We keep getting asked for a mower for banks, by contractors who look after road verges, reservoirs and solar parks. They own their machines, run them hard and mend them in their own sheds, so every hour of downtime and every odd spare comes out of their pocket. I want us to build a radio-controlled petrol mower on crawler tracks with a 550 mm cut, so the operator can stand on the level up to 100 m away.

It should climb and descend 30 degrees, work across 45, and do at least 3.5 km/h. Cutting height needs to change from 40 to 100 mm from the transmitter. They work all day on petrol and have nowhere to charge. It must ride in a 1,100 by 1,100 mm space on a trailer, pass under panels at 650 mm, and weigh no more than 260 kg for the ramps. Expect rain, wet grass, dust and stones. If someone hits stop or the radio drops out, the machine must hold still on the slope and the blade must stop within 3 seconds. Stones must not fly out at people. Blade, wheels and electrics should be reachable with ordinary hand tools.

We'd make about 500 a year. Direct cost has to stay near €3,200, or we can't sell at €6,500. We're a normal machinery maker: machining, sheet metal, welding, painting and assembly in house. Around us are foundries, forges, plastics and rubber moulders, gear cutters, heat treaters, platers, toolmakers and electronics assemblers, plus the usual catalogue suppliers.

# The design

**What the bank asks for**

I size for 230 kg, or 2,256 N. On 30 degrees the slope pulls with 1,128 N. At the track's 105 mm driving radius that is 59 N m a side, and rolling adds about 10, so each track needs 69 N m. Across 45 degrees the machine must not roll over and the lifted deck pushes sideways.

**1. Blade between the tracks**

A cutter ahead of the tracks would reach grass beside walls. But the tracks are 850 mm long and a 550 mm cutter with its wall is 578, so the machine would be 1,428 mm long against 1,100 allowed. I put the blade between the tracks. From the centre outward come 275 mm of blade, 14 to the outside of its wall, 22 of clearance, a 4 mm side plate, 15 of gap and a 150 mm track. That makes 960 mm. The price is a 205 mm uncut strip on each side.

**2. Petrol for the blade, electricity for the tracks**

A battery machine loses on mass: 14 N m at 3,000 rpm is 4.4 kW, six hours take 26 kWh, and at 150 Wh/kg that is about 175 kg of cells. Mechanical track drive needs shafts or belts that follow a moving engine, plus a clutch and brake for each side. I use a 5 kW vertical-shaft engine for the blade and a belt-driven 1.2 kW generator. Two 24 V gearmotors drive the tracks, and two 12 V, 20 Ah batteries cover the peaks.

**3. Track drive that climbs and holds**

- Each 1,000 W motor gives 2.4 N m at 4,000 rpm. Through 38:1 and gear losses the sprocket gets 83 N m rated and 120 peak, at 105 rpm or 4.2 km/h. A spring brake closes when power goes.
- At peak the 25 mm output shaft sees 39 MPa in torsion, before the keyway's effect.
- Peak pull is 1,140 N, 90 mm outside the side plate. An 8 mm doubler backs the 4 mm plate, and gussets tie plate and track beam together.
- The sprocket is ductile iron. At 1,000 a year a sand-casting pattern pays, and hub, 11 teeth and windows come in one piece.
- Six steel wheels run on two sealed 6204 bearings each. One size of bearing and one M16 axle bolt per wheel keep the contractor's spares few.

**4. Engine and deck rise together**

A fixed engine would need a blade spindle with its own bearings and a belt that follows the deck. Bolting the blade to the crankshaft removes both, but about 60 kg must then be lifted.

- Four bell cranks with 150 mm arms keep the deck level. Two actuators with 60 mm stroke turn them 43 degrees, which moves the blade from 116 down to 30 mm.
- On level ground the worst moment is 589 N × 0.143 m = 84 N m. At the shortest actuator lever, 75 mm, that is 1,120 N in all, against 1,500 N from each actuator. Their screws lock themselves.
- On a 45-degree bank the deck pushes sideways with 416 N. Two 8 mm cranks take it at 43 MPa each, before bumps.

**5. Stopping the blade and the stones**

A spring flywheel brake is held off by 24 V, so a broken lead also stops the blade. Brake and drag make 8 N m: 0.05 kg m² × 314 rad/s ÷ 8 is 2 s. The blade is hardened 42CrMo4. A deflector closes the rear outlet down to 6 mm below the blade's plane. Behind it hang 24 four-link chains, which end 15 mm above the ground; three links would end at 57. Swept forward, four links could reach about 20 mm into the blade's circle. A steel stop ahead of them, down to 90 mm above the ground, keeps them 20 mm short of it. A rubber flap closes the front only as far down as the deflector.

**6. Dry electrics with a short way out**

Batteries, controller and switchgear sit in a rear steel box with sponge seals, two filtered fans and two drains. The aerial is outside the steel. Looms leave through two grommets. Three lugs and two bridges hold the cable ties, and leads to the engine and generator hang in loops that follow the deck.

**7. Steel sheet instead of tools**

At 500 a year, a moulded hood or pressed deck would carry tens of thousands of euros of tooling. Laser-cut and folded steel needs none, and a contractor can straighten or weld it.

**Making**

- Laser-cut plate: S355 side plates, 4 mm; S235 doublers, gussets and cranks, 8 mm.
- Laser-cut and folded: S235 track beams, 5 mm; deck plate and engine mount, 4 mm; DC01 box, lid and generator cover, 2 mm. Most bends have an inside radius equal to the thickness. The DC01 hood is also rolled.
- Sawn tube: rails and cross tubes. The frame rails are drilled before welding.
- Turned: C45 wheels, long spacers, pins, pulleys and blade adapter; S235 crank hubs, reamed in line after welding.
- Sand cast: sprockets, parted on the middle plane with 2 degrees of draft, then bored and broached.
- Blade: laser-cut, wings folded, hardened, then ground.
- Cut from sheet: EPDM flap and foam battery pads. The relay board is FR4.
- Weldments are powder coated, except the tension eyes, which are blackened, and the chain hanger with its stop, which is zinc plated; most turned parts are zinc plated.
- Bought: engine, generator, gearmotors, tracks, actuators, controller, radio, batteries, belt, bearings and switchgear.

**Assembly**

1. Weld and coat frame, hood, deck and cranks.
2. Fit gearmotors and sprockets, then the wheels, each as a unit with its bearings and spacers.
3. Hang the cranks on their sleeves.
4. Build engine, generator and belt on the mount, bolt it to the deck, then fit belt cover, adapter and blade.
5. Bring the deck into the frame and pin it; add tie rods and actuators.
6. Slide the idlers in, lever the tracks on and tension them. Add the chains.
7. Fit the electrics and tie the looms. Close lid and hood, then test the radio failsafe.

**Service**

The lid has five screws and the hood ten. A wheel comes out on one axle bolt, with the deck lowered and the track off. The belt is changed from below after blade, adapter and belt cover come off. The generator's own cover comes off too, so that the generator can be slid forward.

**Check against the brief**

- Cut 550 mm: met. Height 40 to 100 mm: met, 30 to 116.
- Size: met, 960 × 960 × 585 mm with the transmitter off the hood, against 1,100 × 1,100 × 650. Mass: met as drawn, 230 kg; a front curtain, side skirts, chain guards, spikes and any larger engine and generator must stay within the other 30.
- Speed 3.5 km/h: met on rating, 4.2.
- 30 degrees up and down: torque met driving straight, 83 against 69 N m; turning there needs more and is to be tested. With the mass centre estimated 233 mm ahead of the rear wheels and 268 high, it tips rearward at 41 degrees. Grip on wet grass and engine lubrication are to be tested.
- 45 degrees across: balance met, tipping at about 56. Grip missed; engine lubrication is to be tested. Holding there takes a friction coefficient of tan 45° = 1, more than rubber lugs promise on wet grass. The tracks need steel spikes, sized by pull tests. With that grip a stop while backing down 30 degrees can reach 9.81 × (cos 30° − sin 30°) = 3.6 m/s², but 9.81 × (cos 30° × 233 ÷ 268 − sin 30°) = 2.5 lifts the front. The track brakes must slip before that and still hold the slope. Holding takes 59 N m a side. The front lifts at 230 × (9.81 × sin 30° + 2.5) × 0.105 ÷ 2 = 89, of which rolling gives 10 and the brake 79. I set the brakes to slip at 69 N m at the sprocket, which is to be tested. The parts still to come call for a new setting: at 260 kg holding takes 67.
- All day on petrol: missed for continuous steep climbing. Thirty degrees draws about 78 A and the generator gives 43, so 20 Ah lasts half an hour at best. The generator alone carries a steady climb of at most 13 degrees. At full output it also takes over 1.2 kW from the blade. Full pace needs a generator of 78 A × 28 V = 2.2 kW and, with its losses, an engine well above 4.4 + 2.2 = 6.6 kW, which add mass and cost. Or would the buyer accept slower climbs? With the blade at full load the engine spares 5 − 4.4 = 0.6 kW, which on 30 degrees gives at most 0.6 ÷ 2.2 × 4.2 = 1.1 km/h.
- Blade stop within 3 s: 2 s calculated, to be tested. Holding on the slope and 100 m of radio range: to be tested.
- Thrown stones: missed at the front, where at a 100 mm cut the flap ends 94 mm above the ground. The front needs a curtain as low as the chains that can't reach the blade when swept back. Where it hangs has to be worked out, as the deck comes up to 68 mm forward on its way down. The sides are missed too: at that cut the blade's wall also ends at 94 mm, and a 43 mm gap stays open between beam and track, which needs a skirt. The rear is to be tested. On a 45-degree bank its chains swing about 90 mm sideways, and the lower track starts 42 mm from the end chain, so they meet it and need a guard. Their ends also rise to about 55 mm there; how to close that has to be worked out.
- Rain and dust: to be tested.
- Hand-tool repair: met for blade, wheels and electrics, which are held or closed in by three hexagon bolts, one axle bolt each and five lid screws.
- €3,200: not costed. Untooled sheet steel, catalogue drives and the blade on the crankshaft serve it, but suppliers' prices and shop hours must be added up before release.

**Stones, slipping tracks and short power**

The front curtain, side skirts, chain guards, spikes and larger engine and generator are not yet in the model that follows; front curtain, skirts, guards, spikes, a way to close the gap under the rear chains on banks, the costing and the test of the track brakes' slipping torque hold up its release, and so does the choice between more power and slower climbs.

design.py (build123d, millimetres) builds the pieces and their assembly, and ends with product, the parts list, where each made piece names the folder of its shop programs. Its other words: bodies: what moves as one, the first standing still; joins: how the copies of a body hold; joints: a tree, each at 0 in the pose drawn; stops: copies that meet at the end of a range; loops: pins that close a linkage; couples: gears, screws, belts and cables; rolls: how it runs on the floor; cables: drawn only; order: each copy with the way it comes from, and how far; show: about six seconds of the product at work; along: threaded on before the wire is fixed; yearly: how many are made in a year; spec: the ratings, loads, sizes and flows of such a product; drives: what moves each axis; tools: tool points with their payload. Part 1 of 3:

FILE: design.py
"""Radio-controlled petrol mower on rubber tracks, 550 mm cut. +x is forward; the right side is -y."""
from itertools import pairwise
from math import acos, asin, atan2, cos, degrees, dist, radians, sin, sqrt, tan

from build123d import *


SIDES = RIGHT, LEFT = -1, 1
ENDS = REAR, FRONT = -1, 1
SHEET, PLATE, BEAM_T, THICK = 2, 4, 5, 8  # stock thicknesses
LEAD_IN = 0.5
CLEAR = {4: 4.5, 5: 5.5, 6: 6.6, 8: 9, 10: 11, 16: 17.5}  # clearance holes by thread
PITCH = {3: 0.5, 4: 0.7, 5: 0.8, 6: 1, 8: 1.25, 10: 1.5, 16: 2, 22: 1}

# Body
HALF = 315
INSIDE = HALF - PLATE
TOP, NOSE, CHIN, SKIRT = 585, 450, 290, 140
HOOD_R = 860
HOOD_CENTRE = (0, TOP - HOOD_R)
TAIL_TOP, TAIL_POINT, TAIL_LOW, TAIL_FOOT = (-405, TOP), (-510, 486), (-500, 331), (-362, 241)
ARCH_X = 236
BULKHEAD = -320
TOP_RAIL, TOP_RAIL_X = (25, 25, 2), (-317, 45)
TUBE_W, TUBE_H, TUBE_WALL, TUBE_R = 25, 50, 2.5, 4
RAIL_TOP, RAIL_X = 345, (-100, 416)
RAIL_Z, RAIL_IN = RAIL_TOP - TUBE_H / 2, INSIDE - TUBE_W
REAR_TUBE, VENT_D = (-345, 185), 4
SPARE_HOLE, SPARE_D = (370, 315), 14
WINDOW_TOP, WINDOW_SILL, WINDOW_MARGIN = 551, RAIL_TOP + 1, 35
FAN, FAN_SIZE, FAN_DEEP, FAN_HOLES = (-418, 423), 92, 25, 82.5  # 92 mm case fan
FILTER_T = 4
FAN_BACK = INSIDE - FILTER_T - FAN_DEEP
GRILLE_SLOTS, GRILLE_SLOT = 16, [(19, 0, 1.6), (39, 0, 4.3)]

# Hood
HOOD_ROLL = (4, 29.5)  # degrees from the crown between which the sheet is rolled
HOOD_LEAD, HOOD_HEM = 12, 300
HOOD_SCREW_IN, RIB_DEEP, RIB_FOOT = 13, 25, 317
REST_ANGLE, REST_BASE, REST_NOSE, REST_GAP = 8, (18, 10), (11, 6, 6), 0.3  # the nose: wide at its root and at its tip, high
HOOD_SCREW_ANGLES, HOOD_SCREW_HEIGHTS = (5.5, 16.4, 27), (422, 336)
LINER_GAP, LINER_ROLL, LINER_HALF = 1.6, (7, 29), 295
LINER_STUDS = [(angle, y) for angle in (10, 26) for y in (-280, 0, 280)]
MID_VENTS = [(212, 252, 62), (302, 340, 50), (388, 418, 38)]  # from x, to x, half length
SIDE_VENTS = [[(108, 262), (203, 110), (243, 110), (176, 262)],
              [(242, 215), (292, 100), (330, 100), (292, 215)],
              [(349, 180), (382, 88), (418, 88), (395, 180)]]

# Track beam and ground wheels
BEAM_X, BEAM_TOP, BEAM_W = 24, 160, 134
BEAM_OUT = HALF + BEAM_W
BEAM_DECK, BEAM_NOSE, BEAM_END_R = 325, 328, 32  # half lengths of the top and to the round ends' centres
TRACK_Y = 405
AXLE_Z, IDLER_OFFSET, IDLER_R = 118, 307, 75
MID_Z, MID_R = 108, 65
AXLE_SLOT = (255, 330)
SLACK_OFF = {REAR: 39.3, FRONT: 43.4}  # the rear idler then meets the sprocket, the front one the end of its opening
WHEEL_SLOT_W, MID_SLOT, END_SLOT = 42, 146, 193
RIM_W, RIM_EDGE, HUB_D, HUB_W, HUB_BORE = 30, 1, 70, 46, 41
BEARING_BORE, BEARING_D, BEARING_W, BEARING_RING = 20, 47, 14, 28.6  # 6204-2RS
BEARING_SPAN, BEARING_SEAT = 44, 46.98  # seat N7, for an outer ring that turns; the ring lies against a shoulder
SPACER_D, SPACER_BORE, SPIGOT_D, AXLE_BORE = 28, 20.5, 19.98, 16.5
SHORT_SPACER = BEARING_SPAN - 2 * BEARING_W
LONG_SPACER = TRACK_Y - BEARING_SPAN / 2 - HALF - BEAM_T
SPIGOT_L, AXLE_L = BEARING_SPAN + SHORT_SPACER - 1, 160  # the spacers and bearings go into the beam with 1 mm to spare, which the nut draws in
LUG_OFFSET, LUG_W, ROD_OUT, ROD_L = 213, 26, 15, 110
EYE_W, EYE_FLANGE, EYE_HIGH = 32, 27, 26
GUSSET_X, GUSSET_FOOT, GUSSET_NECK = (-76, 208), 62, 10
WEB_DEEP = 47

# Track 150 x 60 x 32 and its drive
TRACK_W, TRACK_LINKS, CORD = 150, 32, 9
BAND_IN, BAND_OUT, LUG_TIP, HORN = 15, 26, 43, 18  # from the face that the wheels run on
SPROCKET, SPROCKET_R, TEETH, TOOTH_TIP, TOOTH_ANGLE = (-178, 295), 96, 11, 114, -75
SPROCKET_W, SPROCKET_HUB_D, SPROCKET_HUB, END_WASHER = 12, 56, (-24, 11), (32, 5)
POCKET_W, POCKET_L, POCKET_MOUTH = SPROCKET_W + 2, 38, 26  # the wheels' treads bridge the pockets, on 7 mm of rubber each side
HORN_Y = RIM_W / 2 + 1
SPROCKET_WINDOWS, SPROCKET_WINDOW_ANGLE, DRAFT = 4, -75, 2
SHAFT_D, KEY_W, KEY_H, KEYWAY = 25, 8, 7, 15.8  # DIN 6885 key 8 x 7
MOTOR_RISE, MOTOR_CAP_D, MOTOR_D, NECK_D, GEARCASE_W = 70, 126, 110, 52, 40
GEARCASE_BOLTS = [(-58, 18), (58, 18), (-35, -48), (35, -48)]
GEAR_FACE, GEARCASE_TAP = INSIDE - THICK, 22
DOUBLER_X, DOUBLER_Z = (-262, -56), (SKIRT + 6, RAIL_TOP)

# Deck lift
FRONT_PIVOT, CRANK_BASE = (326, 325), 370
REAR_PIVOT = (FRONT_PIVOT[0] - CRANK_BASE, FRONT_PIVOT[1])
ARM, ARM_ANGLE = 150, 197
TIE_PIN, CROSS_BAR, CROSS_BAR_D = (19, 80), (46, 117), 22
CRANK_Y, ACTUATOR_Y, TAB_Y = 244, 282, 298
CRANK_HUB_D, CRANK_HUB_L, SLEEVE_BORE, PIVOT_D = 40, 44, 16.5, 22
BUSH_D, BUSH_L, BUSH_PRESS = 25, 20, 0.045  # wrapped bush, ISO 3547
SLEEVE_D = PIVOT_D - 0.2  # the short bush may lean half a degree on it
SHIM = 2  # one each side of a hub; both go on one side where the welded widths ask for it
SLEEVE_L = TUBE_W + CRANK_HUB_L + 2 * SHIM + 1
ACTUATOR_FOOT, STROKE = (100, 362), 60
PIN_D, PIN_HOLE, PIN_HEAD, PIN_GROOVE, SHORT_GRIP = 9.95, 10.3, (16, 3), (8, 1.1), 22
CLEVIS_W, CLEVIS_L = 20, 60
LONG_GRIP = TAB_Y + THICK / 2 - CRANK_Y + CLEVIS_W / 2 + 1

# Deck, blade and engine, drawn raised
CUT_D, CUT_Z, BLADE_W = 550, 116, 60
WING_L, WING_W, WING_ANGLE, WING_R, BEVEL_L, BEVEL_ANGLE, BEVEL_LAND = 75, 22, 30, 10, 130, 25, 0.4
DECK_TOP, DECK_LOW, DECK_X, DECK_HALF, DECK_LIP = 175, 110, (-240, 374), 262, 40
SHROUD_R, SHROUD_GAP, SHROUD_LEAD = CUT_D / 2 + 10, 64, 12
DEFLECTOR_X, DEFLECTOR_HALF, WELD_LAND = -316, 164, 6
SKID_RISE, SKID_ANGLE = 28, 30
DECK_LUG_Y, LUG_TENON = CRANK_Y - THICK - 3, 24
FLAP_BOLTS, FLAP_BOLT_Z, STRIP_W = (-210, -70, 70, 210), 147, 24
FLAP_HALF, FLAP_DROP = DECK_HALF - 5, FLAP_BOLT_Z - DECK_LOW
MOUNT_X, MOUNT_HALF, MOUNT_H, MOUNT_FOOT = (-290, 130), 138, 40, 36
MOUNT_Z = DECK_TOP + MOUNT_H
MOUNT_BOLTS = [(x, s * (MOUNT_HALF + 21)) for x in (-125, 100) for s in SIDES]
ENGINE_PCD, CRANK_OUT, CRANK_SHOULDER = 203, 80, 10  # three-bolt foot of a vertical-shaft engine
GENERATOR_X, GENERATOR_HOLES, GENERATOR_SHAFT = -221, (50, 150), 19
GENERATOR_FOOT, BELT_FIT, BELT_TAKE_UP = 16, 19, 25  # the generator slides forward to take the belt, and back to tighten it
HATCH, HATCH_LAP = [(0, 0, 116), (GENERATOR_X, 0, 38)], 24  # under both pulleys and the engine's bolts
ENGINE_PULLEY_D, GENERATOR_PULLEY_D, PULLEY_W = 100, 70, 20
BELT_W, BELT_H, GROOVE_DEEP, GROOVE_ANGLE = 13, 8, 12, 34  # A section, ISO 4183
PULLEY_Z = MOUNT_Z - CRANK_SHOULDER - PULLEY_W / 2
ADAPTER_D, ADAPTER_FLANGE, BLADE_BOLTS = 42, (80, 12), 58
ADAPTER_L = PULLEY_Z - PULLEY_W / 2 - CUT_Z - PLATE
COVER_X, COVER_TOP, COVER_EAVE, COVER_SCREWS = (MOUNT_X[0], -150), 470, 20, (-270, -170)
COVER_SCREW_Z = DECK_TOP + MOUNT_H / 2

# Rear box
BOX_BACK, BOX_FLOOR, BOX_KNEE, BOX_UPSTAND = -486, 315, -466, 372  # the side plates' tails stand out beyond key and stop button
FLOOR_Z = BOX_FLOOR + SHEET
LID_LIP, LID_HEM, LID_SCREW_Z, LID_FRONT_Z = 38, 340, 356, 566
LID_SCREWS = (-270, -90, 90, 270)
SEAL_T, SEAL_SQUEEZE, LEDGE_DEEP = 3, 1, 12
GROMMET_Y, GROMMET_Z, GROMMET_HOLE = 272, 518, 40
BATTERY, BATTERY_Y = (77, 181, 167), (-144.5, 42)
BATTERY_X = BULKHEAD - SHEET - BATTERY[0] / 2
BATTERY_STOPS = [BATTERY_Y[0] + (k - 0.5) * (BATTERY_Y[1] - BATTERY_Y[0]) for k in range(3)]
STRAP_W, STRAP_SCREW_Z, PAD_T, PAD_SQUEEZE = 30, 503, 5, 1.5
STRAP_BACK = BULKHEAD - SHEET - BATTERY[0] - 0.8
STRAP_FOOT_X = STRAP_BACK - 14
DRAINS, DRAIN_D = [(-455, s * 298) for s in SIDES], 6
CONTROLLER, CONTROLLER_SIZE, CONTROLLER_HOLES = (-395, 208), (130, 130, 55), (100, 100)
BOARD, BOARD_HOLES, BOARD_T, BOARD_Y, BOARD_POSTS = (112, 80), (104, 72), 1.6, 190, 8
BOARD_Z = FLOOR_Z + CONTROLLER_SIZE[2] + BOARD_POSTS
TERMINALS, TERMINAL_STEP, TERMINAL_Y = ("supply", "right lift", "left lift", "contactor", "ignition", "starter", "brake", "fans"), 10, 34  # pairs of poles in one plug
RADIO_HEADER = (-50, 0)
GEAR_X, GEAR_HOLES, TAB_AT = -436, 50, (-10, 5)
GEAR_Y = {"regulator": -225, "contactor": -92, "solenoid": -18, "fuse": 100}
PANEL_Z, PANEL_HOLE = 465, 22.5  # 22 mm panel devices, IEC 60947-5-1
PANEL_Y = {"stop": -150, "key": -60, "meter": 30, "socket": -240, "aerial": 120}
TIE_LUG, TIE_AT, TIE_W, LOOM_R, STARTER_R, STARTER_TIE_X = (34, 12), 24, 4.8, 16, 9.5, 24
LOOM_Y = GROMMET_Y + GROMMET_HOLE / 2 + 3 - LOOM_R

# Tie bridges inside the side plates keep the engine's leads off the lift and out of the windows
BRIDGES, BRIDGE_L, BRIDGE_SLOT, ENGINE_LEAD_R = {RIGHT: (85, 486), LEFT: (-37, 412)}, 30, 6, 4
BRIDGE_Y = INSIDE - BRIDGE_SLOT - TIE_LUG[1] / 2

# Chain curtain: a chain that is swept forward, round its stop and under the deflector, ends short of the blade
CHAIN_ROD, CHAIN_ROD_L, CHAINS, CHAIN_STEP, CHAIN_LINKS, CHAIN_SLOT = (-380, 184), 640, 24, 25, 4, (27, 8)
CHAIN_STOP = (300, 66)  # half length, depth under the hanger
CHAIN_Y = [(k - (CHAINS - 1) / 2) * CHAIN_STEP for k in range(CHAINS)]
HANGER_Z, HANGER_HALF, HANGER_W, HANGER_TONGUE, HANGER_BOLTS = REAR_TUBE[1] - TUBE_H / 2, 308, 40, 260, (-240, -80, 80, 240)

# Transmitter
RADIO_AT, RADIO_TURN = (5, 45), 30  # degrees from the hood's crown, y; degrees about its upright


def polar(r, angle, about=(0, 0)):
    return about[0] + r * cos(radians(angle)), about[1] + r * sin(radians(angle))


def heading(a, b):
    return degrees(atan2(b[1] - a[1], b[0] - a[0]))


def moved(a, b):
    return a[0] + b[0], a[1] + b[1]


def corners(w, h):
    return [(i * w / 2, j * h / 2) for i in (-1, 1) for j in (-1, 1)]


def on_hood(angle, depth=0):
    return polar(HOOD_R - depth, 90 - angle, HOOD_CENTRE)


def hood_height(x, depth=0):
    return HOOD_CENTRE[1] + sqrt((HOOD_R - depth) ** 2 - x ** 2)


DECK_PIN = polar(ARM, ARM_ANGLE)
ROD_END = moved(FRONT_PIVOT, TIE_PIN)
ACTUATOR_L, ACTUATOR_ANGLE = dist(ACTUATOR_FOOT, ROD_END), heading(ACTUATOR_FOOT, ROD_END)
PIVOTS = (REAR_PIVOT, FRONT_PIVOT)
WHEELS = {"rear idler": (BEAM_X - IDLER_OFFSET, AXLE_Z), "front idler": (BEAM_X + IDLER_OFFSET, AXLE_Z), "middle wheel": (BEAM_X, MID_Z)}
TRACK_WHEELS = [(*SPROCKET, SPROCKET_R), (*WHEELS["rear idler"], IDLER_R), (*WHEELS["front idler"], IDLER_R)]
HOOD_SCREWS = [on_hood(a, HOOD_SCREW_IN) for a in HOOD_SCREW_ANGLES] + [(NOSE - HOOD_SCREW_IN, z) for z in HOOD_SCREW_HEIGHTS]
FAN_SCREWS = [moved(FAN, c) for c in corners(FAN_HOLES, FAN_HOLES)]
ENGINE_BOLTS = [polar(ENGINE_PCD / 2, a) for a in (0, 120, 240)]
DECK_PINS = [moved(at, DECK_PIN) for at in PIVOTS]
HATCH_BOLTS = [polar(r + HATCH_LAP / 2, s * a, (x, y)) for (x, y, r), angles in zip(HATCH, ((45, 110), (110,))) for a in angles for s in SIDES]
HOOD_RESTS = [(on_hood(REST_ANGLE, SHEET + RIB_DEEP), -REST_ANGLE), ((NOSE - SHEET - RIB_DEEP / 2, RIB_FOOT), 0)]  # on the rib's lower edge, and their lean
FLOOR_SCREWS = [moved(CONTROLLER, c) for c in corners(*CONTROLLER_HOLES)] + [(GEAR_X, y + s * GEAR_HOLES / 2) for y in GEAR_Y.values() for s in SIDES]
ON_FLOOR = (Align.CENTER, Align.CENTER, Align.MIN)
HANGING = (Align.CENTER, Align.CENTER, Align.MAX)


# ---------------------------------------------------------------- sketches

def outline(points, arcs=None):
    """A face through points (x, y) or (x, y, corner radius); arcs gives the radius of the side that follows a point."""
    with BuildSketch() as s:
        with BuildLine():
            for k, (a, b) in enumerate(pairwise([*points, points[0]])):
                RadiusArc(a[:2], b[:2], arcs[k]) if k in (arcs or {}) else Line(a[:2], b[:2])
        make_face()
        rounded = [p for p in points if len(p) == 3]
        for r in sorted({p[2] for p in rounded}):
            fillet([v for v in s.vertices() if any(p[2] == r and dist(p[:2], (v.X, v.Y)) < 0.01 for p in rounded)], r)
    return s.sketch


def tangents(circles):
    """The outward direction of the straight run that leaves each circle (x, y, r), taken anticlockwise."""
    return [heading(a, b) - degrees(acos((a[2] - b[2]) / dist(a[:2], b[:2]))) for a, b in pairwise([*circles, circles[0]])]


def wrap(circles, grow=0):
    """The face inside a band drawn round circles."""
    ways = tangents(circles)
    with BuildSketch() as s:
        with BuildLine():
            for k, (a, b) in enumerate(pairwise([*circles, circles[0]])):
                ThreePointArc(*[polar(a[2] + grow, ways[k - 1] + share * ((ways[k] - ways[k - 1]) % 360), a) for share in (0, 0.5, 1)])
                Line(polar(a[2] + grow, ways[k], a), polar(b[2] + grow, ways[k], b))
        make_face()
    return s.sketch


def turns(line):
    return [0, *((heading(b, c) - heading(a, b) + 180) % 360 - 180 for a, b, c in zip(line, line[1:], line[2:])), 0]


def beside(line, gap):
    """The polyline that runs gap to the left of line."""
    ways = [heading(line[0], line[1]), *(heading(a, b) for a, b in pairwise(line))]
    return [polar(gap / cos(radians(turn / 2)), way + turn / 2 + 90, p) for p, way, turn in zip(line, ways, turns(line))]


def folded(line, t):
    """The section of a sheet that lies to the left of line. A corner bends on an inside radius of t, or on its third number."""
    near, far = [], []
    for p, q, turn in zip(line, beside(line, t), turns(line)):
        r = p[2] if len(p) == 3 else t
        near.append((*p[:2], r + t * (turn > 0)) if turn else p[:2])
        far.append((*q, r + t * (turn < 0)) if turn else q)
    return outline(near + far[::-1])


def rolled(a0, a1, depth, lead):
    """Front end, apex and rear end of a sheet's outer face, rolled about the hood's centre, with a straight lead at each end."""
    apex = polar((HOOD_R - depth) / cos(radians(a1 - a0) / 2), 90 - (a0 + a1) / 2, HOOD_CENTRE)
    return [polar(lead, -a1, on_hood(a1, depth)), (*apex, HOOD_R - depth - SHEET), polar(-lead, -a0, on_hood(a0, depth))]


def hood_line():
    to_nose = (NOSE - on_hood(HOOD_ROLL[1])[0]) / cos(radians(HOOD_ROLL[1]))
    return [(NOSE, HOOD_HEM), rolled(*HOOD_ROLL, 0, to_nose)[0], *rolled(*HOOD_ROLL, 0, HOOD_LEAD)[1:]]


def cut_holes(places, d):
    with BuildSketch() as s:
        with Locations(*places):
            Circle(d / 2)
    return s.sketch


def flat(face, t):
    """A plate about its middle plane."""
    with BuildPart() as p:
        with BuildSketch():
            add(face)
        extrude(amount=t / 2, both=True)
    return p.part


def turned(profile):
    """A round piece about z from its half section (r, z)."""
    with BuildPart() as p:
        with BuildSketch(Plane.XZ):
            add(outline(profile))
        revolve()
    return p.part


def keyed_bore(d, key_w, depth):
    with BuildSketch() as s:
        Circle(d / 2)
        Rectangle(depth, key_w, align=(Align.MIN, Align.CENTER))
    return s.sketch


# ---------------------------------------------------------------- frame

def drive_holes():
    """A keyhole for the motor's end cap and the gearbox's neck, and the holes for its bolts."""
    with BuildSketch() as s:
        add(cut_holes([moved(SPROCKET, (0, MOTOR_RISE))], MOTOR_CAP_D + 1))
        add(cut_holes([SPROCKET], NECK_D + 0.4))
        add(cut_holes([moved(SPROCKET, b) for b in GEARCASE_BOLTS], CLEAR[8]))
    return s.sketch


def make_side_plate():
    brow = lambda x: (x, hood_height(x, WINDOW_MARGIN))
    with BuildPart() as p:
        with BuildSketch():
            add(outline([(*TAIL_TOP, 3), (*TAIL_POINT, 3), (*TAIL_LOW, 3), TAIL_FOOT, (TAIL_FOOT[0], SKIRT, 5), (ARCH_X, SKIRT, 5), (ARCH_X, CHIN, 48),
                         (NOSE, CHIN, 25), (NOSE, hood_height(NOSE), 4), (0, TOP)], {8: -HOOD_R}))
            windows = [outline([(-301, WINDOW_TOP, 4), (-306, 421, 22), (-166, 491, 10), (-153, 529, 15), (-163, WINDOW_TOP, 8)]),
                       outline([(-72, WINDOW_TOP, 10), (-115, 459, 6), (-77, 405, 5), (65, 463, 4), (65, WINDOW_TOP, 25)], {2: 230}),
                       outline([(-82, WINDOW_SILL, 3), (65, WINDOW_SILL, 6), (65, 416, 10)], {2: -230}),
                       outline([(106, WINDOW_SILL, 5), (378, WINDOW_SILL, 8), (392, 380, 20), (420, 388, 6), (*brow(420), 12), (*brow(147), 6), (135, 510, 22), (106, 502, 5)],
                               {4: WINDOW_MARGIN - HOOD_R})]
            add(windows, mode=Mode.SUBTRACT)
            with Locations(FAN):
                Circle(1.6, mode=Mode.SUBTRACT)
                with PolarLocations(0, GRILLE_SLOTS):
                    add(wrap(GRILLE_SLOT), mode=Mode.SUBTRACT)
            add(drive_holes(), mode=Mode.SUBTRACT)
            for places, d in ((FAN_SCREWS, CLEAR[4]), (HOOD_SCREWS, CLEAR[8]), (PIVOTS, SLEEVE_BORE), ([SPARE_HOLE], SPARE_D)):
                add(cut_holes(places, d), mode=Mode.SUBTRACT)
        extrude(amount=PLATE / 2, both=True)
    return p.part


def make_doubler():
    """Inside the side plate, under the gearbox: it takes the sprocket's overhung pull down to the beam and across to the gusset"""
    (rear, front), (low, high) = DOUBLER_X, DOUBLER_Z
    step = (RAIL_X[0] - 2, RAIL_TOP - TUBE_H - 2 * WELD_LAND)
    with BuildSketch() as s:
        add(outline([(rear, low, 10), (front, low, 10), (front, step[1], 10), (*step, 4), (step[0], high, 4), (rear, high, 10)]))
        add(drive_holes(), mode=Mode.SUBTRACT)
    return flat(s.sketch, THICK)


def tube(length, w=TUBE_W, h=TUBE_H, wall=TUBE_WALL, holes=()):
    """Hollow section along x from 0; holes (x, z, d) go through both sides."""
    with BuildPart() as p:
        with BuildSketch(Plane.YZ):
            RectangleRounded(w, h, TUBE_R)
            RectangleRounded(w - 2 * wall, h - 2 * wall, TUBE_R - wall, mode=Mode.SUBTRACT)
        extrude(amount=length)
        for x, z, d in holes:
            with Locations(Plane.XZ * Pos(x, z)):
                Hole(d / 2)
    return p.part


RAIL_HOLES = [(x - RAIL_X[0], z - RAIL_Z, d) for x, z, d in ((*REAR_PIVOT, PIVOT_D), (*FRONT_PIVOT, PIVOT_D), (*SPARE_HOLE, SPARE_D))]


def make_top_rail():
    return tube(TOP_RAIL_X[1] - TOP_RAIL_X[0], *TOP_RAIL)


def make_frame_rail():
    return tube(RAIL_X[1] - RAIL_X[0], holes=RAIL_HOLES)


def make_front_tube():
    """Welded shut at both ends, so it has a vent"""
    with BuildPart() as p:
        add(tube(2 * RAIL_IN))
        with Locations((RAIL_IN, 0, 0)):
            Cylinder(VENT_D / 2, TUBE_H, align=HANGING, mode=Mode.SUBTRACT)
    return p.part


def make_rail_cap():
    """Keeps the rail's end square where the front tube bears on it"""
    with BuildSketch() as s:
        RectangleRounded(TUBE_W - 1, TUBE_H - 1, TUBE_R)
    return flat(s.sketch, PLATE)


def make_rear_tube():
    with BuildPart() as p:
        add(tube(2 * INSIDE))
        with Locations(*[(INSIDE + y, 0) for y in HANGER_BOLTS]):
            Hole(CLEAR[8] / 2)
    return p.part


def make_track_beam():
    """Inverted channel; its origin is on the top, over the middle wheel, and -y is its outer side."""
    inner, outer = TRACK_Y - HALF, TRACK_Y - BEAM_OUT
    axle = AXLE_Z - BEAM_TOP
    with BuildPart() as p:
        with BuildSketch(Plane.YZ):
            add(folded([(inner, axle - BEAM_END_R), (inner, 0), (outer, 0), (outer, axle - BEAM_END_R)], BEAM_T))
        extrude(amount=BEAM_NOSE + BEAM_END_R, both=True)
        with BuildSketch(Plane.XZ):
            with Locations((0, axle)):
                SlotCenterToCenter(2 * BEAM_NOSE, 2 * BEAM_END_R)
                Rectangle(2 * BEAM_DECK, -axle, align=(Align.CENTER, Align.MIN))
            with Locations(*[(e * sum(AXLE_SLOT) / 2, axle) for e in ENDS]):
                SlotCenterToCenter(AXLE_SLOT[1] - AXLE_SLOT[0], CLEAR[16], mode=Mode.SUBTRACT)
            add(cut_holes([(0, MID_Z - BEAM_TOP)], CLEAR[16]), mode=Mode.SUBTRACT)
        extrude(amount=BEAM_W, both=True, mode=Mode.INTERSECT)
        with BuildSketch():
            SlotOverall(MID_SLOT, WHEEL_SLOT_W)
            with Locations(*[(e * BEAM_DECK, 0) for e in ENDS]):
                SlotOverall(2 * (BEAM_DECK - END_SLOT), WHEEL_SLOT_W)
        extrude(amount=-BEAM_T, mode=Mode.SUBTRACT)
    return p.part


def make_beam_web():
    """Spans the beam under the rear gusset, and carries the sprocket's pull into both legs"""
    half, relief = BEAM_W / 2 - BEAM_T - 0.2, BEAM_T + 1
    return flat(outline([(-half, -WEB_DEEP), (half, -WEB_DEEP), (half, -relief), (half - relief, 0), (relief - half, 0), (-half, -relief)]), THICK)


def make_rear_gusset():
    high = RAIL_TOP - BEAM_TOP
    return flat(outline([(0, 0), (GUSSET_FOOT, 0), (GUSSET_FOOT, 4), (5, high, 2), (0, high)]), THICK)


def make_front_gusset():
    """Slim where the track's top run passes."""
    high = RAIL_TOP - BEAM_TOP
    return flat(outline([(0, 0), (GUSSET_FOOT, 0), (GUSSET_FOOT, 4), (GUSSET_NECK, 50, 40), (GUSSET_NECK, high, 5), (0, high)]), THICK)


def make_tension_lug():
    with BuildSketch() as s:
        add(outline([(0, -LUG_W / 2), (ROD_OUT + LUG_W / 2, -LUG_W / 2, 8), (ROD_OUT + LUG_W / 2, LUG_W / 2, 8), (0, LUG_W / 2)]))
        add(cut_holes([(ROD_OUT, 0)], CLEAR[10]), mode=Mode.SUBTRACT)
    return flat(s.sketch, THICK)


def make_actuator_ear():
    with BuildSketch() as s:
        add(outline([(-14, -56, 2), (14, -56, 2), (14, 0), (-14, 0)], {2: -14}))
        Circle(PIN_HOLE / 2, mode=Mode.SUBTRACT)
    return flat(s.sketch, THICK)


# ---------------------------------------------------------------- rear box and hood

CLINCH_HOLE, CLINCH = 8.7, (0.9, 11, 4)  # self-clinching nut M6: shank, body across, body high
WELD_NUT_HOLE, WELD_NUT = 10.6, (10.4, 0.9, 14, 6.5)  # weld nut DIN 929 M8: pilot across, pilot high, across flats, high


def make_box_tray():
    """Bulkhead, floor and rear upstand in one."""
    back = BOX_BACK + SHEET
    with BuildPart() as p:
        with BuildSketch(Plane.XZ):
            add(folded([(back, BOX_UPSTAND), (back, TAIL_LOW[1] + 2), (BOX_KNEE, BOX_FLOOR), (BULKHEAD, BOX_FLOOR), (BULKHEAD, TOP - 3 * SHEET)], SHEET))
        extrude(amount=INSIDE, both=True)
        with BuildSketch(Plane.YZ.offset(BULKHEAD)):
            add(cut_holes([(s * GROMMET_Y, GROMMET_Z) for s in SIDES], GROMMET_HOLE))
            add(cut_holes([(0, LID_FRONT_Z)], CLINCH_HOLE))
            add(cut_holes([(y, STRAP_SCREW_Z) for y in BATTERY_Y], CLEAR[6]))
        extrude(amount=-SHEET, mode=Mode.SUBTRACT)
        with BuildSketch(Plane.YZ.offset(back)):
            add(cut_holes([(y, LID_SCREW_Z) for y in LID_SCREWS], CLINCH_HOLE))
        extrude(amount=SHEET, mode=Mode.SUBTRACT)
        with BuildSketch(Plane.XY.offset(BOX_FLOOR)):
            add(cut_holes(FLOOR_SCREWS, CLEAR[5]))
            add(cut_holes(DRAINS, DRAIN_D))
            add(cut_holes([(STRAP_FOOT_X, y) for y in BATTERY_Y], CLEAR[6]))
        extrude(amount=SHEET, mode=Mode.SUBTRACT)
    return p.part


LID_KNEE = (BOX_BACK, TOP + (BOX_BACK - TAIL_TOP[0]) * tan(radians(heading(TAIL_POINT, TAIL_TOP))))


def make_box_lid():
    """Top, slope and control panel in one."""
    lip = BULKHEAD + SHEET
    with BuildPart() as p:
        with BuildSketch(Plane.XZ):
            add(folded([(lip, TOP - LID_LIP), (lip, TOP), TAIL_TOP, LID_KNEE, (BOX_BACK, LID_HEM)], SHEET))
        extrude(amount=INSIDE - 1, both=True)
        with BuildSketch(Plane.YZ.offset(lip)):
            add(cut_holes([(0, LID_FRONT_Z)], CLEAR[6]))
        extrude(amount=-SHEET, mode=Mode.SUBTRACT)
        with BuildSketch(Plane.YZ.offset(BOX_BACK)):
            add(cut_holes([(y, LID_SCREW_Z) for y in LID_SCREWS], CLEAR[6]))
            add(cut_holes([(y, PANEL_Z) for y in PANEL_Y.values()], PANEL_HOLE))
        extrude(amount=SHEET, mode=Mode.SUBTRACT)
    return p.part


def under_lid(depth):
    """From the bulkhead to the upstand, depth under the lid's outside."""
    return beside([(BULKHEAD - SHEET - 0.5, TOP), TAIL_TOP, LID_KNEE, (BOX_BACK, BOX_UPSTAND + 0.5)], depth)


def make_lid_ledge():
    """Carries the seal along a side plate"""
    top, low = (under_lid(SHEET + SEAL_T - SEAL_SQUEEZE + deep) for deep in (0, LEDGE_DEEP))
    return flat(outline([top[0], (*top[1], SEAL_T), (*top[2], SEAL_T), top[3], (*low[3], 2), (*low[2], 4), (*low[1], 4), (*low[0], 2)]), THICK)


def make_lid_seal():
    """Closes the slot between lid and side plate; the lid squeezes it by a third"""
    return flat(folded(under_lid(SHEET - SEAL_SQUEEZE), SEAL_T), THICK)


def make_battery_strap():
    front, back, top = BULKHEAD - SHEET, STRAP_BACK, FLOOR_Z + BATTERY[2] + PAD_T - PAD_SQUEEZE
    with BuildPart() as p:
        with BuildSketch(Plane.XZ):
            add(folded([(STRAP_FOOT_X - 12, FLOOR_Z), (back, FLOOR_Z), (back, top), (front, top), (front, STRAP_SCREW_Z + 12)], SHEET))
        extrude(amount=STRAP_W / 2, both=True)
        with Locations((STRAP_FOOT_X, 0, FLOOR_Z + SHEET), Plane.YZ.offset(front) * Pos(0, STRAP_SCREW_Z)):
            Hole(CLEAR[6] / 2, SHEET)
    return p.part


def make_battery_stop():
    return flat(outline([(-25, 0), (25, 0), (25, 20, 5), (-25, 20, 5)]), PLATE)


def make_battery_pad():
    """The strap squeezes it onto the battery"""
    with BuildPart() as p:
        Box(BATTERY[0] - 17, STRAP_W, PAD_T, align=ON_FLOOR)
    return p.part


def make_hood():
    vents = [[(x0, -y), (x1, -y), (x1, y), (x0, y)] for x0, x1, y in MID_VENTS] + [[(x, s * y) for x, y in v] for v in SIDE_VENTS for s in SIDES]
    with BuildPart() as p:
        with BuildSketch(Plane.XZ):
            add(folded(hood_line(), SHEET))
        extrude(amount=INSIDE - 0.5, both=True)
        for vent in vents:  # each is cut square to the sheet
            angles = [degrees(asin(x / HOOD_R)) for x, _ in vent]
            middle = (min(angles) + max(angles)) / 2
            with BuildSketch(hood_plane(middle)):
                add(outline([(HOOD_R * sin(radians(a - middle)), y, 2) for a, (_, y) in zip(angles, vent)]))
            extrude(amount=10, both=True, mode=Mode.SUBTRACT)
    return p.part


def hood_plane(angle, y=0):
    x, z = on_hood(angle)
    return Plane((x, y, z), x_dir=(cos(radians(angle)), 0, -sin(radians(angle))), z_dir=(sin(radians(angle)), 0, cos(radians(angle))))


def make_hood_liner():
    """The baffle behind the vents, which keeps rain off the engine. It is coated apart from the hood and hangs on studs."""
    with BuildPart() as p:
        with BuildSketch(Plane.XZ):
            add(folded(rolled(*LINER_ROLL, SHEET + LINER_GAP, HOOD_LEAD), SHEET))
        extrude(amount=LINER_HALF, both=True)
        with BuildSketch(*[hood_plane(*at) for at in LINER_STUDS]):
            SlotOverall(10, CLEAR[5])
        extrude(amount=-10, mode=Mode.SUBTRACT)
    return p.part


def rest_nose(play=0):
    root, tip, high = REST_NOSE
    return [(root / 2 + play, -REST_GAP), (tip / 2 + play, high + play, 2), (-tip / 2 - play, high + play, 2), (-root / 2 - play, -REST_GAP)]


def make_hood_rest():
    """The hood's rib sits on its shoulders, and is held by its nose, while the screws are out"""
    half, low = REST_BASE[0] / 2, -REST_BASE[1]
    return flat(outline([(-half, -REST_GAP), (-half, low, 2), (half, low, 2), (half, -REST_GAP), *rest_nose()]), THICK)


def make_hood_rib():
    line = [(NOSE, RIB_FOOT), *hood_line()[1:]]
    top, low = beside(line, SHEET), beside(line, SHEET + RIB_DEEP)
    with BuildSketch() as s:
        add(outline([top[0], (*top[1], 5), (*top[2], HOOD_R - SHEET), top[3], (*low[3], 3), (*low[2], HOOD_R - SHEET - RIB_DEEP), (*low[1], 6), (*low[0], 2)]))
        add(cut_holes(HOOD_SCREWS, WELD_NUT_HOLE), mode=Mode.SUBTRACT)
        with Locations(*[Location(at, lean) for at, lean in HOOD_RESTS]):
            add(outline(rest_nose(0.6)), mode=Mode.SUBTRACT)
    return flat(s.sketch, PLATE)


# ---------------------------------------------------------------- running gear

def wheel_profile(r):
    """Half of the half section, from the bore over the hub to the rim."""
    seat, face = BEARING_SEAT / 2, HUB_W / 2
    return [(HUB_BORE / 2, SHORT_SPACER / 2), (seat, SHORT_SPACER / 2), (seat, face - 1), (seat + 0.6, face), (HUB_D / 2 - 2, face), (HUB_D / 2, face - 2),
            (HUB_D / 2, RIM_W / 2 + 2), (HUB_D / 2 + 2, RIM_W / 2), (r - RIM_EDGE, RIM_W / 2), (r, RIM_W / 2 - RIM_EDGE)]


def wheel(r):
    half = wheel_profile(r)
    return turned(half + [(x, -z) for x, z in half[::-1]])


def make_idler():
    return wheel(IDLER_R)


def make_middle_wheel():
    return wheel(MID_R)


def sleeve_profile(d, bore, length, edge=0.3):
    return [(bore / 2, edge), (bore / 2 + edge, 0), (d / 2 - edge, 0), (d / 2, edge), (d / 2, length - edge), (d / 2 - edge, length), (bore / 2 + edge, length), (bore / 2, length - edge)]


def make_short_spacer():
    return turned(sleeve_profile(SPACER_D, SPACER_BORE, SHORT_SPACER, LEAD_IN))


def long_spacer_profile():
    """From the end that lies on the beam: the body, then the spigot."""
    bore, r, spigot, end = AXLE_BORE / 2, SPACER_D / 2, SPIGOT_D / 2, LONG_SPACER + SPIGOT_L
    return [(bore, 1), (bore + 1, 0), (r - 1, 0), (r, 1), (r, LONG_SPACER - 0.3), (r - 0.3, LONG_SPACER), (spigot, LONG_SPACER),
            (spigot, end - LEAD_IN), (spigot - LEAD_IN, end), (bore + 0.3, end), (bore, end - 0.3)]


def make_long_spacer():
    """Its spigot carries both bearings and both short spacers, so that a wheel goes into the beam as one unit"""
    return turned(long_spacer_profile())


def make_tension_eye():
    """Lies on the beam under the axle nut; the rod is welded to its flange, toward -x."""
    with BuildPart() as p:
        with BuildSketch(Plane.XZ):
            add(folded([(-EYE_FLANGE, EYE_HIGH), (-EYE_FLANGE, 0), (EYE_W / 2 + 2, 0)], PLATE))
        extrude(amount=EYE_W / 2, both=True)
        chamfer(p.edges().filter_by(Axis.Z).group_by(Axis.X)[-1], 7)
        Hole(CLEAR[16] / 2)
    return p.part


def sprocket_outline():
    window = outline([(*polar(79, -40), 11), (*polar(79, 40), 11), (24, 0, 24)], {0: -79})
    with BuildSketch() as s:
        Circle(SPROCKET_R)
        with PolarLocations(0, TEETH):
            add(wrap([(SPROCKET_R - 14, 0, 18), (TOOTH_TIP - 11, 0, 11)]))
        fillet([v for v in s.vertices() if abs(Vector(v).length - SPROCKET_R) < 0.01], 6)
        with PolarLocations(0, SPROCKET_WINDOWS, SPROCKET_WINDOW_ANGLE - TOOTH_ANGLE):
            add(window, mode=Mode.SUBTRACT)
    return s.sketch


def sprocket_casting(stock=0):
    """As cast, parted on its middle plane, with stock on the hub's faces."""
    low, high, r = SPROCKET_HUB[0] - stock, SPROCKET_HUB[1] + stock, SPROCKET_HUB_D / 2
    slope, web = tan(radians(DRAFT)), SPROCKET_W / 2
    with BuildPart() as p:
        with BuildSketch():
            add(sprocket_outline())
        extrude(amount=web)
        draft(p.faces().filter_by(Plane.XY, reverse=True), Plane.XY, DRAFT)
        fillet(p.faces().sort_by(Axis.Z)[-1].edges(), 3)
        mirror(about=Plane.XY)
        add(turned([(0, low), (r + (low + web) * slope, low), (r, -web, 3), (r + 3.5, -web), (r + 3.5, web), (r, web, 3), (r - (high - web) * slope, high), (0, high)]))
    return p.part


def make_sprocket():
    with BuildPart() as p:
        add(sprocket_casting())
        with BuildSketch():
            add(keyed_bore(SHAFT_D, KEY_W, KEYWAY))
        extrude(amount=SPROCKET_HUB_D, both=True, mode=Mode.SUBTRACT)
        with Locations(Plane.XY.offset(SPROCKET_HUB[1]), Plane.YX.offset(-SPROCKET_HUB[0])):
            CounterSinkHole(SHAFT_D / 2 - 1, SHAFT_D / 2 + LEAD_IN, 2, 90)
    return p.part


def make_sprocket_washer():
    return make_ring(CLEAR[10], *END_WASHER)


def track_runs():
    """The track's cord line as (length, wheel, angle at the start, is it straight), starting on the sprocket."""
    ways, runs = tangents(TRACK_WHEELS), []
    for k, (a, b) in enumerate(pairwise([*TRACK_WHEELS, TRACK_WHEELS[0]])):
        runs.append((radians((ways[k] - ways[k - 1]) % 360) * (a[2] + CORD), a, ways[k - 1], False))
        runs.append((dist(polar(a[2], ways[k], a), polar(b[2], ways[k], b)), a, ways[k], True))
    return runs


def on_track(link):
    """The place of a link, counted from a sprocket tooth: on the running face, z outward, x along the track."""
    runs = track_runs()
    length = sum(run[0] for run in runs)
    first = radians((TOOTH_ANGLE - runs[0][2]) % (360 / TEETH)) * (SPROCKET_R + CORD)
    s = (first + link * length / TRACK_LINKS) % length
    for run, wheel_at, angle, straight in runs:
        if s <= run:
            angle += 0 if straight else degrees(s / (wheel_at[2] + CORD))
            at = polar(s * straight, angle + 90, polar(wheel_at[2], angle, wheel_at))
            return Plane((*at, 0), x_dir=(*polar(1, angle + 90), 0), z_dir=(*polar(1, angle), 0)).location
        s -= run


def make_track():
    """Rubber on steel links: two rows of cross lugs outside; inside, two rows of guide horns. The tooth pockets between them go through, so that the teeth push dirt out."""
    root = [(-15, 1), (15, 1), (17, 20), (26, 29), (26, 45), (19, 55), (19, 74), (-19, 74), (-19, 55), (-26, 45), (-26, 29), (-17, 20)]
    crown = [(-5, 5), (5, 5), (5, 26), (14, 33), (14, 41), (5, 48), (5, 66), (-5, 66), (-5, 48), (-14, 41), (-14, 33), (-5, 26)]
    with BuildPart() as link:
        with BuildSketch(Plane.XY.offset(BAND_OUT - 4)):
            Polygon(*root, align=None)
        with BuildSketch(Plane.XY.offset(LUG_TIP)):
            Polygon(*crown, align=None)
        loft(ruled=True)
        with BuildSketch(Plane.XY.offset(3)):
            with Locations((0, HORN_Y + 9)):
                Rectangle(26, 18)
        with BuildSketch(Plane.XY.offset(-HORN)):
            with Locations((0, HORN_Y + 7)):
                Rectangle(12, 8)
        loft(ruled=True)
        mirror(about=Plane.XZ)
    deep, thick = TOOTH_TIP - SPROCKET_R + 0.5, HORN_Y + 21
    with BuildPart() as pocket:
        with BuildSketch(Plane.XZ):
            half = [(POCKET_L / 2, -deep), (POCKET_L / 2, deep), (POCKET_MOUTH / 2, BAND_OUT - 3), (POCKET_MOUTH / 2, BAND_OUT + 1)]
            add(outline(half + [(-x, z) for x, z in half[::-1]]))
        extrude(amount=POCKET_W / 2, both=True)
    with BuildPart() as p:
        with BuildSketch():
            add(wrap(TRACK_WHEELS, BAND_OUT))
            add(wrap(TRACK_WHEELS), mode=Mode.SUBTRACT)
        extrude(amount=TRACK_W / 2, both=True)
        with BuildSketch(*[Plane.XY.offset(s * (TRACK_W / 2 + thick) / 2) for s in SIDES]):
            add(wrap(TRACK_WHEELS, BAND_IN))
        extrude(amount=(TRACK_W / 2 - thick) / 2, both=True, mode=Mode.SUBTRACT)
        with Locations(*[on_track(k) for k in range(TRACK_LINKS)]):
            add(pocket.part, mode=Mode.SUBTRACT)
        with Locations(*[on_track(k + 0.5) for k in range(TRACK_LINKS)]):
            add(link.part)
    return p.part


SHAFT_SHOULDER = TRACK_Y + SPROCKET_HUB[0] - GEAR_FACE
SHAFT_END = TRACK_Y + SPROCKET_HUB[1] - 1 - GEAR_FACE


def make_gearbox():
    """Its origin is on the output shaft, in the face that lies on the doubler"""
    with BuildPart() as p:
        with BuildSketch():
            add(wrap([(0, 0, 70), (0, MOTOR_RISE, MOTOR_CAP_D / 2 + 3)]))
        extrude(amount=-GEARCASE_W)
        fillet(p.edges().group_by(Axis.Z)[0], 6)
        with Locations((0, MOTOR_RISE)):
            Cylinder(MOTOR_CAP_D / 2, THICK + PLATE + 5, align=ON_FLOOR)
        fillet(p.edges().group_by(Axis.Z)[-1], 3)
        Cylinder(NECK_D / 2, SHAFT_SHOULDER - 5, align=ON_FLOOR)
        with Locations((0, 0, SHAFT_SHOULDER)):
            Hole(16.05, SHAFT_SHOULDER + 20)
        with Locations(*GEARCASE_BOLTS):
            Hole(4, GEARCASE_TAP)
    return p.part


def make_drive_motor():
    """With its brake at the inner end"""
    r = MOTOR_D / 2
    return turned([(0, 0), (r, 0), (r, 10), (r - 2, 10), (r - 2, 84), (r, 84), (r, 96, 3), (42, 96), (42, 116, 4), (0, 116)])


def keyed_shaft(profile, key_w, key_h, key_top, key_at, key_l, tap):
    """A shaft toward +z with its key in place and a tapped end"""
    with BuildPart() as p:
        add(turned(profile))
        with BuildSketch(Plane.YZ.offset(key_top)):
            with Locations((0, key_at)):
                SlotOverall(key_l, key_w - 0.04, rotation=90)
        extrude(amount=-key_h)
        with Locations((0, 0, profile[-1][1])):
            Hole(tap / 2, 3 * tap)
    return p.part


def make_output_shaft():
    r = SHAFT_D / 2 - 0.01
    return keyed_shaft([(0, -20), (16, -20), (16, SHAFT_SHOULDER), (r, SHAFT_SHOULDER), (r, SHAFT_END - 1), (r - 1, SHAFT_END), (0, SHAFT_END)],
                       KEY_W, KEY_H, KEYWAY - 0.3, (SHAFT_SHOULDER + SHAFT_END) / 2, 28, 10)


# ---------------------------------------------------------------- deck lift

def bell_crank(with_bar):
    pivot = (0, 0, 30)
    with BuildSketch() as s:
        add(wrap([pivot, (*DECK_PIN, 16)]))
        add(wrap([pivot, (*CROSS_BAR, 20), (*TIE_PIN, 25)] if with_bar else [pivot, (*TIE_PIN, 17)]))
        Circle(CRANK_HUB_D / 2 + 0.15, mode=Mode.SUBTRACT)
        add(cut_holes([DECK_PIN, TIE_PIN], PIN_HOLE), mode=Mode.SUBTRACT)
        if with_bar:
            add(cut_holes([CROSS_BAR], CROSS_BAR_D + 0.3), mode=Mode.SUBTRACT)
    return flat(s.sketch, THICK)


def make_front_crank():
    return bell_crank(True)


def make_rear_crank():
    return bell_crank(False)


def make_crank_tab():
    with BuildSketch() as s:
        add(wrap([(*TIE_PIN, 20), (*CROSS_BAR, 20)]))
        add(cut_holes([TIE_PIN], PIN_HOLE), mode=Mode.SUBTRACT)
        add(cut_holes([CROSS_BAR], CROSS_BAR_D + 0.3), mode=Mode.SUBTRACT)
    return flat(s.sketch, THICK)


CROSS_BAR_L = 2 * TAB_Y + THICK + 6


def make_cross_bar():
    with BuildPart() as p:
        Cylinder(CROSS_BAR_D / 2, CROSS_BAR_L)
    return p.part


def make_crank_hub():
    return turned(sleeve_profile(CRANK_HUB_D, BUSH_D, CRANK_HUB_L, LEAD_IN))


def make_pivot_sleeve():
    return turned(sleeve_profile(SLEEVE_D, SLEEVE_BORE, SLEEVE_L, LEAD_IN))


def pin_profile(grip):
    """From the head to the tip; the groove takes a DIN 6799 clip."""
    r, (groove, wide), (head, high) = PIN_D / 2, PIN_GROOVE, PIN_HEAD
    return [(0, -high), (head / 2 - 0.5, -high), (head / 2, 0.5 - high), (head / 2, 0), (r, 0), (r, grip), (groove / 2, grip), (groove / 2, grip + wide),
            (r, grip + wide), (r, grip + 3), (r - 1, grip + 4), (0, grip + 4)]


def make_short_pin():
    return turned(pin_profile(SHORT_GRIP))


def make_long_pin():
    return turned(pin_profile(LONG_GRIP))


ACTUATOR_MOTOR, ACTUATOR_NOSE, RAM_D, RAM_NUT = 43, 160, 22, (85, 105)
MOTOR_PILOT = (20, 12)
WIPER_L, ACTUATOR_GLAND = 9, (25, 73)


def make_actuator():
    """Gear case and tube along x from the foot pin, which lies along z."""
    with BuildPart() as p:
        with BuildSketch(Plane.YZ.offset(16)):
            with Locations((25, 0)):
                RectangleRounded(84, 42, 9)
        extrude(amount=28)
        with BuildSketch(Plane.YZ.offset(33)):  # seam of the gear case's lid
            with Locations((25, 0)):
                RectangleRounded(86, 44, 10)
                RectangleRounded(83, 41, 8.5, mode=Mode.SUBTRACT)
        extrude(amount=0.8, mode=Mode.SUBTRACT)
        for size, length in ((39, 5), (35, ACTUATOR_NOSE - WIPER_L - 44)):  # collar and tube
            with BuildSketch(Plane.YZ.offset(44)):
                RectangleRounded(size, size, size / 2 - 8.5)
            extrude(amount=length)
        with Locations(Plane.YZ.offset(49)):  # heads of the collar's screws
            with GridLocations(2 * 12, 2 * 16.5, 2, 2):
                Cylinder(3, 3, align=ON_FLOOR)
        with Locations(Plane.ZX.offset(ACTUATOR_GLAND[1] - 6) * Pos(0, ACTUATOR_GLAND[0])):
            Cone(6, 4.5, 6, align=ON_FLOOR)
        with BuildSketch():
            add(outline([(0, -12), (16, -12), (16, 12), (0, 12)], {3: -12}))
            Circle(5.05, mode=Mode.SUBTRACT)
        extrude(amount=CLEVIS_W / 2, both=True)
        Box(32, 30, THICK + 0.6, mode=Mode.SUBTRACT)
        with Locations(Plane.YZ.offset(44) * Pos(ACTUATOR_MOTOR, 0)):
            Cylinder(MOTOR_PILOT[0] / 2, MOTOR_PILOT[1], align=HANGING, mode=Mode.SUBTRACT)
        for start, end, d in ((RAM_NUT[0] - STROKE, RAM_NUT[1], 26.1), (RAM_NUT[1], ACTUATOR_NOSE, RAM_D + 0.1)):
            with BuildSketch(Plane.YZ.offset(start)):
                Circle(d / 2)
            extrude(amount=end - start, mode=Mode.SUBTRACT)
    return p.part


def make_actuator_wiper():
    """The cap on the tube's end, with the rod's seal."""
    return turned([(RAM_D / 2 + 0.05, 0), (17, 0), (17, WIPER_L, 2), (RAM_D / 2 + 0.05, WIPER_L)])

def make_actuator_motor():
    return turned([(0, -MOTOR_PILOT[1]), (MOTOR_PILOT[0] / 2, -MOTOR_PILOT[1]), (MOTOR_PILOT[0] / 2, 0), (23, 0), (23, 8), (22, 8), (22, 74), (23, 74), (23, 83, 2), (7, 83), (7, 87, 2), (0, 87)])


def make_actuator_ram():
    with BuildPart() as p:
        for start, end, d in ((*RAM_NUT, 26), (RAM_NUT[1], ACTUATOR_L + 11, RAM_D)):
            with BuildSketch(Plane.YZ.offset(start)):
                Circle(d / 2)
            extrude(amount=end - start)
        with Locations((ACTUATOR_L, 0)):
            Hole(5.05)
    return p.part


def make_clevis():
    """DIN 71752 G 10 x 40, from its pin toward +x."""
    with BuildPart() as p:
        with BuildSketch():
            add(outline([(-12, -10, 8), (48, -10), (48, 10), (-12, 10, 8)]))
            Circle(5.05, mode=Mode.SUBTRACT)
        extrude(amount=CLEVIS_W / 2, both=True)
        Box(80, CLEVIS_W, 10, mode=Mode.SUBTRACT)
        with Locations(Plane.YZ.offset(CLEVIS_L)):
            Cylinder(9, 12, align=HANGING)
            Hole(5, 20)
    return p.part


# ---------------------------------------------------------------- deck and blade

def make_deck_plate():
    """Round over the blade, square toward the flap and over the outlet; its origin is on the top, on the blade's axis."""
    lip, tail, half = DECK_X[1] - 2 * PLATE, DEFLECTOR_X - WELD_LAND, DEFLECTOR_HALF + WELD_LAND
    with BuildPart() as p:
        with BuildSketch():
            Circle(SHROUD_R + PLATE)
            add(outline([(DECK_X[0], -DECK_HALF, 20), (lip, -DECK_HALF), (lip, DECK_HALF), (DECK_X[0], DECK_HALF, 20)]))
            add(outline([(tail, -half, 12), (0, -half), (0, half), (tail, half, 12)]))
            add(wrap(HATCH), mode=Mode.SUBTRACT)
            add(cut_holes(HATCH_BOLTS, CLINCH_HOLE), mode=Mode.SUBTRACT)
            add(cut_holes(MOUNT_BOLTS, CLEAR[10]), mode=Mode.SUBTRACT)
            with Locations(*[(x, s * DECK_LUG_Y) for x, _ in DECK_PINS for s in SIDES]):
                Rectangle(LUG_TENON + 0.25, THICK + 0.25, mode=Mode.SUBTRACT)
        extrude(amount=-PLATE)
        with BuildSketch(Plane.XZ):
            add(folded([(DECK_X[1], -DECK_LIP), (DECK_X[1], 0), (lip - 10, 0)], PLATE))
        extrude(amount=DECK_HALF, both=True)
        with BuildSketch(Plane.YZ.offset(DECK_X[1])):
            add(cut_holes([(y, FLAP_BOLT_Z - DECK_TOP) for y in FLAP_BOLTS], CLEAR[6]))
        extrude(amount=-PLATE, mode=Mode.SUBTRACT)
    return p.part


def make_belt_cover():
    """Closes the deck's hatch from below. With blade, adapter and this cover off, the belt is changed in place"""
    with BuildSketch() as s:
        add(wrap(HATCH, HATCH_LAP))
        Circle(ADAPTER_D / 2 + 4, mode=Mode.SUBTRACT)
        add(cut_holes(HATCH_BOLTS, CLEAR[6]), mode=Mode.SUBTRACT)
    return flat(s.sketch, SHEET)


def make_shroud():
    """The wall round the blade, with the outlet for the clippings at the rear"""
    end = 180 - SHROUD_GAP / 2
    with BuildPart() as p:
        with BuildSketch():
            with BuildLine():
                for r in (SHROUD_R, SHROUD_R + PLATE):
                    CenterArc((0, 0), r, -end, 2 * end)
                for s in SIDES:
                    inner, outer = polar(SHROUD_R, s * end), polar(SHROUD_R + PLATE, s * end)
                    Polyline(inner, polar(SHROUD_LEAD, s * (end + 90), inner), polar(SHROUD_LEAD, s * (end + 90), outer), outer)
            make_face()
        extrude(amount=DECK_TOP - PLATE - DECK_LOW)
    return p.part


def make_deflector():
    """Walls the outlet in, down to the shroud's edge: it stops stones and feet, and the clippings drop out under it"""
    front = -sqrt((SHROUD_R + PLATE) ** 2 - (DEFLECTOR_HALF - PLATE) ** 2)
    with BuildPart() as p:
        with BuildSketch():
            add(folded([(front, DEFLECTOR_HALF), (DEFLECTOR_X, DEFLECTOR_HALF), (DEFLECTOR_X, -DEFLECTOR_HALF), (front, -DEFLECTOR_HALF)], PLATE))
        extrude(amount=DECK_TOP - PLATE - DECK_LOW)
    return p.part


CHEEK_Y = DECK_HALF - 8
CHEEK_X = (sqrt((SHROUD_R + PLATE) ** 2 - (CHEEK_Y - PLATE / 2) ** 2), DECK_X[1] - 4 * PLATE)


def make_deck_cheek():
    """Its nose is a skid, which rides up a hump ahead of the shroud"""
    (rear, front), top = CHEEK_X, DECK_TOP - PLATE
    heel = front - SKID_RISE / tan(radians(SKID_ANGLE))
    return flat(outline([(rear, DECK_LOW), (heel, DECK_LOW, 40), (front, DECK_LOW + SKID_RISE, 8), (front, top), (rear, top)]), PLATE)


def make_deck_lug():
    """Its tenon locates it in the deck plate"""
    foot = DECK_TOP - FRONT_PIVOT[1] - DECK_PIN[1]
    with BuildSketch() as s:
        add(outline([(-35, foot), (35, foot), polar(16, 10), polar(16, 170)], {2: -16}))
        with Locations((0, foot)):
            Rectangle(LUG_TENON, 2 * (PLATE - 0.5))
        Circle(PIN_HOLE / 2, mode=Mode.SUBTRACT)
    return flat(s.sketch, THICK)


def flap_corners(low):
    """Across the deck about the row of bolts, reaching low beneath it."""
    return [(-FLAP_HALF, -low, 3), (FLAP_HALF, -low, 3), (FLAP_HALF, STRIP_W / 2, 3), (-FLAP_HALF, STRIP_W / 2, 3)]


def flap_part(low):
    with BuildSketch() as s:
        add(outline(flap_corners(low)))
        add(cut_holes([(y, 0) for y in FLAP_BOLTS], CLEAR[6]), mode=Mode.SUBTRACT)
    return flat(s.sketch, PLATE)


def make_front_flap():
    return flap_part(FLAP_DROP)


def make_flap_strip():
    return flap_part(STRIP_W / 2)


GENERATOR_BOLTS = [moved((GENERATOR_X, 0), c) for c in corners(*GENERATOR_HOLES)]


def make_engine_mount():
    """A hat section over the belt; its origin is on the top, on the blade's axis"""
    foot, leg = MOUNT_HALF + MOUNT_FOOT, MOUNT_HALF
    line = [(foot, PLATE - MOUNT_H), (leg, PLATE - MOUNT_H), (leg, 0), (-leg, 0), (-leg, PLATE - MOUNT_H), (-foot, PLATE - MOUNT_H)]
    with BuildPart() as p:
        with BuildSketch(Plane.YZ.offset(MOUNT_X[0])):
            add(folded(line, PLATE))
        extrude(amount=MOUNT_X[1] - MOUNT_X[0])
        with BuildSketch():
            Circle(30)
            add(cut_holes(ENGINE_BOLTS + MOUNT_BOLTS, CLEAR[10]))
            with Locations((GENERATOR_X + (BELT_FIT - BELT_TAKE_UP) / 2, 0)):
                SlotCenterToCenter(BELT_FIT + BELT_TAKE_UP, 36)
                with GridLocations(1, GENERATOR_HOLES[1], 1, 2):
                    SlotCenterToCenter(BELT_FIT + BELT_TAKE_UP + GENERATOR_HOLES[0], CLEAR[8])
        extrude(amount=-MOUNT_H, mode=Mode.SUBTRACT)
        with Locations(*[Plane.XZ * Pos(x, COVER_SCREW_Z - MOUNT_Z) for x in COVER_SCREWS]):
            Hole(CLINCH_HOLE / 2)
    return p.part


def make_nut_bar():
    """Slides under the mount's slots, so that the belt is set from above"""
    with BuildSketch() as s:
        RectangleRounded(GENERATOR_HOLES[0] + 26, 22, 4)
        with GridLocations(GENERATOR_HOLES[0], 1, 2, 1):
            Circle(4, mode=Mode.SUBTRACT)
    return flat(s.sketch, THICK)


def make_generator_cover():
    half, low = MOUNT_HALF + SHEET, COVER_SCREW_Z - 10
    with BuildPart() as p:
        with BuildSketch(Plane.YZ.offset(COVER_X[0])):
            add(folded([(half, low), (half, COVER_TOP - COVER_EAVE), (half - COVER_EAVE, COVER_TOP),
                        (COVER_EAVE - half, COVER_TOP), (-half, COVER_TOP - COVER_EAVE), (-half, low)], SHEET))
        extrude(amount=COVER_X[1] - COVER_X[0])
        with BuildSketch(Plane.XZ):
            add(cut_holes([(x, COVER_SCREW_Z) for x in COVER_SCREWS], CLEAR[6]))
            with Locations((sum(COVER_X) / 2, 330)):
                with GridLocations(20, 95, 6, 2):
                    SlotOverall(80, 8, rotation=90)
        extrude(amount=half, both=True, mode=Mode.SUBTRACT)
    return p.part


def pulley_profile(d, bore):
    r, w, root = d / 2, PULLEY_W / 2, BELT_W / 2 - GROOVE_DEEP * tan(radians(GROOVE_ANGLE / 2))
    half = [(bore / 2, w - 0.5), (bore / 2 + 0.5, w), (r - 0.5, w), (r, w - 0.5), (r, BELT_W / 2), (r - GROOVE_DEEP, root)]
    return half + [(x, -z) for x, z in half[::-1]]


def keyed(profile, bore, key_w, keyway):
    with BuildPart() as p:
        add(turned(profile))
        with BuildSketch():
            add(keyed_bore(bore - 1, key_w, keyway))
        extrude(amount=100, both=True, mode=Mode.SUBTRACT)
    return p.part


GENERATOR_KEY, GENERATOR_KEYWAY = 6, 12.3  # DIN 6885 key 6 x 6


def make_engine_pulley():
    return keyed(pulley_profile(ENGINE_PULLEY_D, SHAFT_D), SHAFT_D, KEY_W, KEYWAY)


def make_generator_pulley():
    return keyed(pulley_profile(GENERATOR_PULLEY_D, GENERATOR_SHAFT), GENERATOR_SHAFT, GENERATOR_KEY, GENERATOR_KEYWAY)
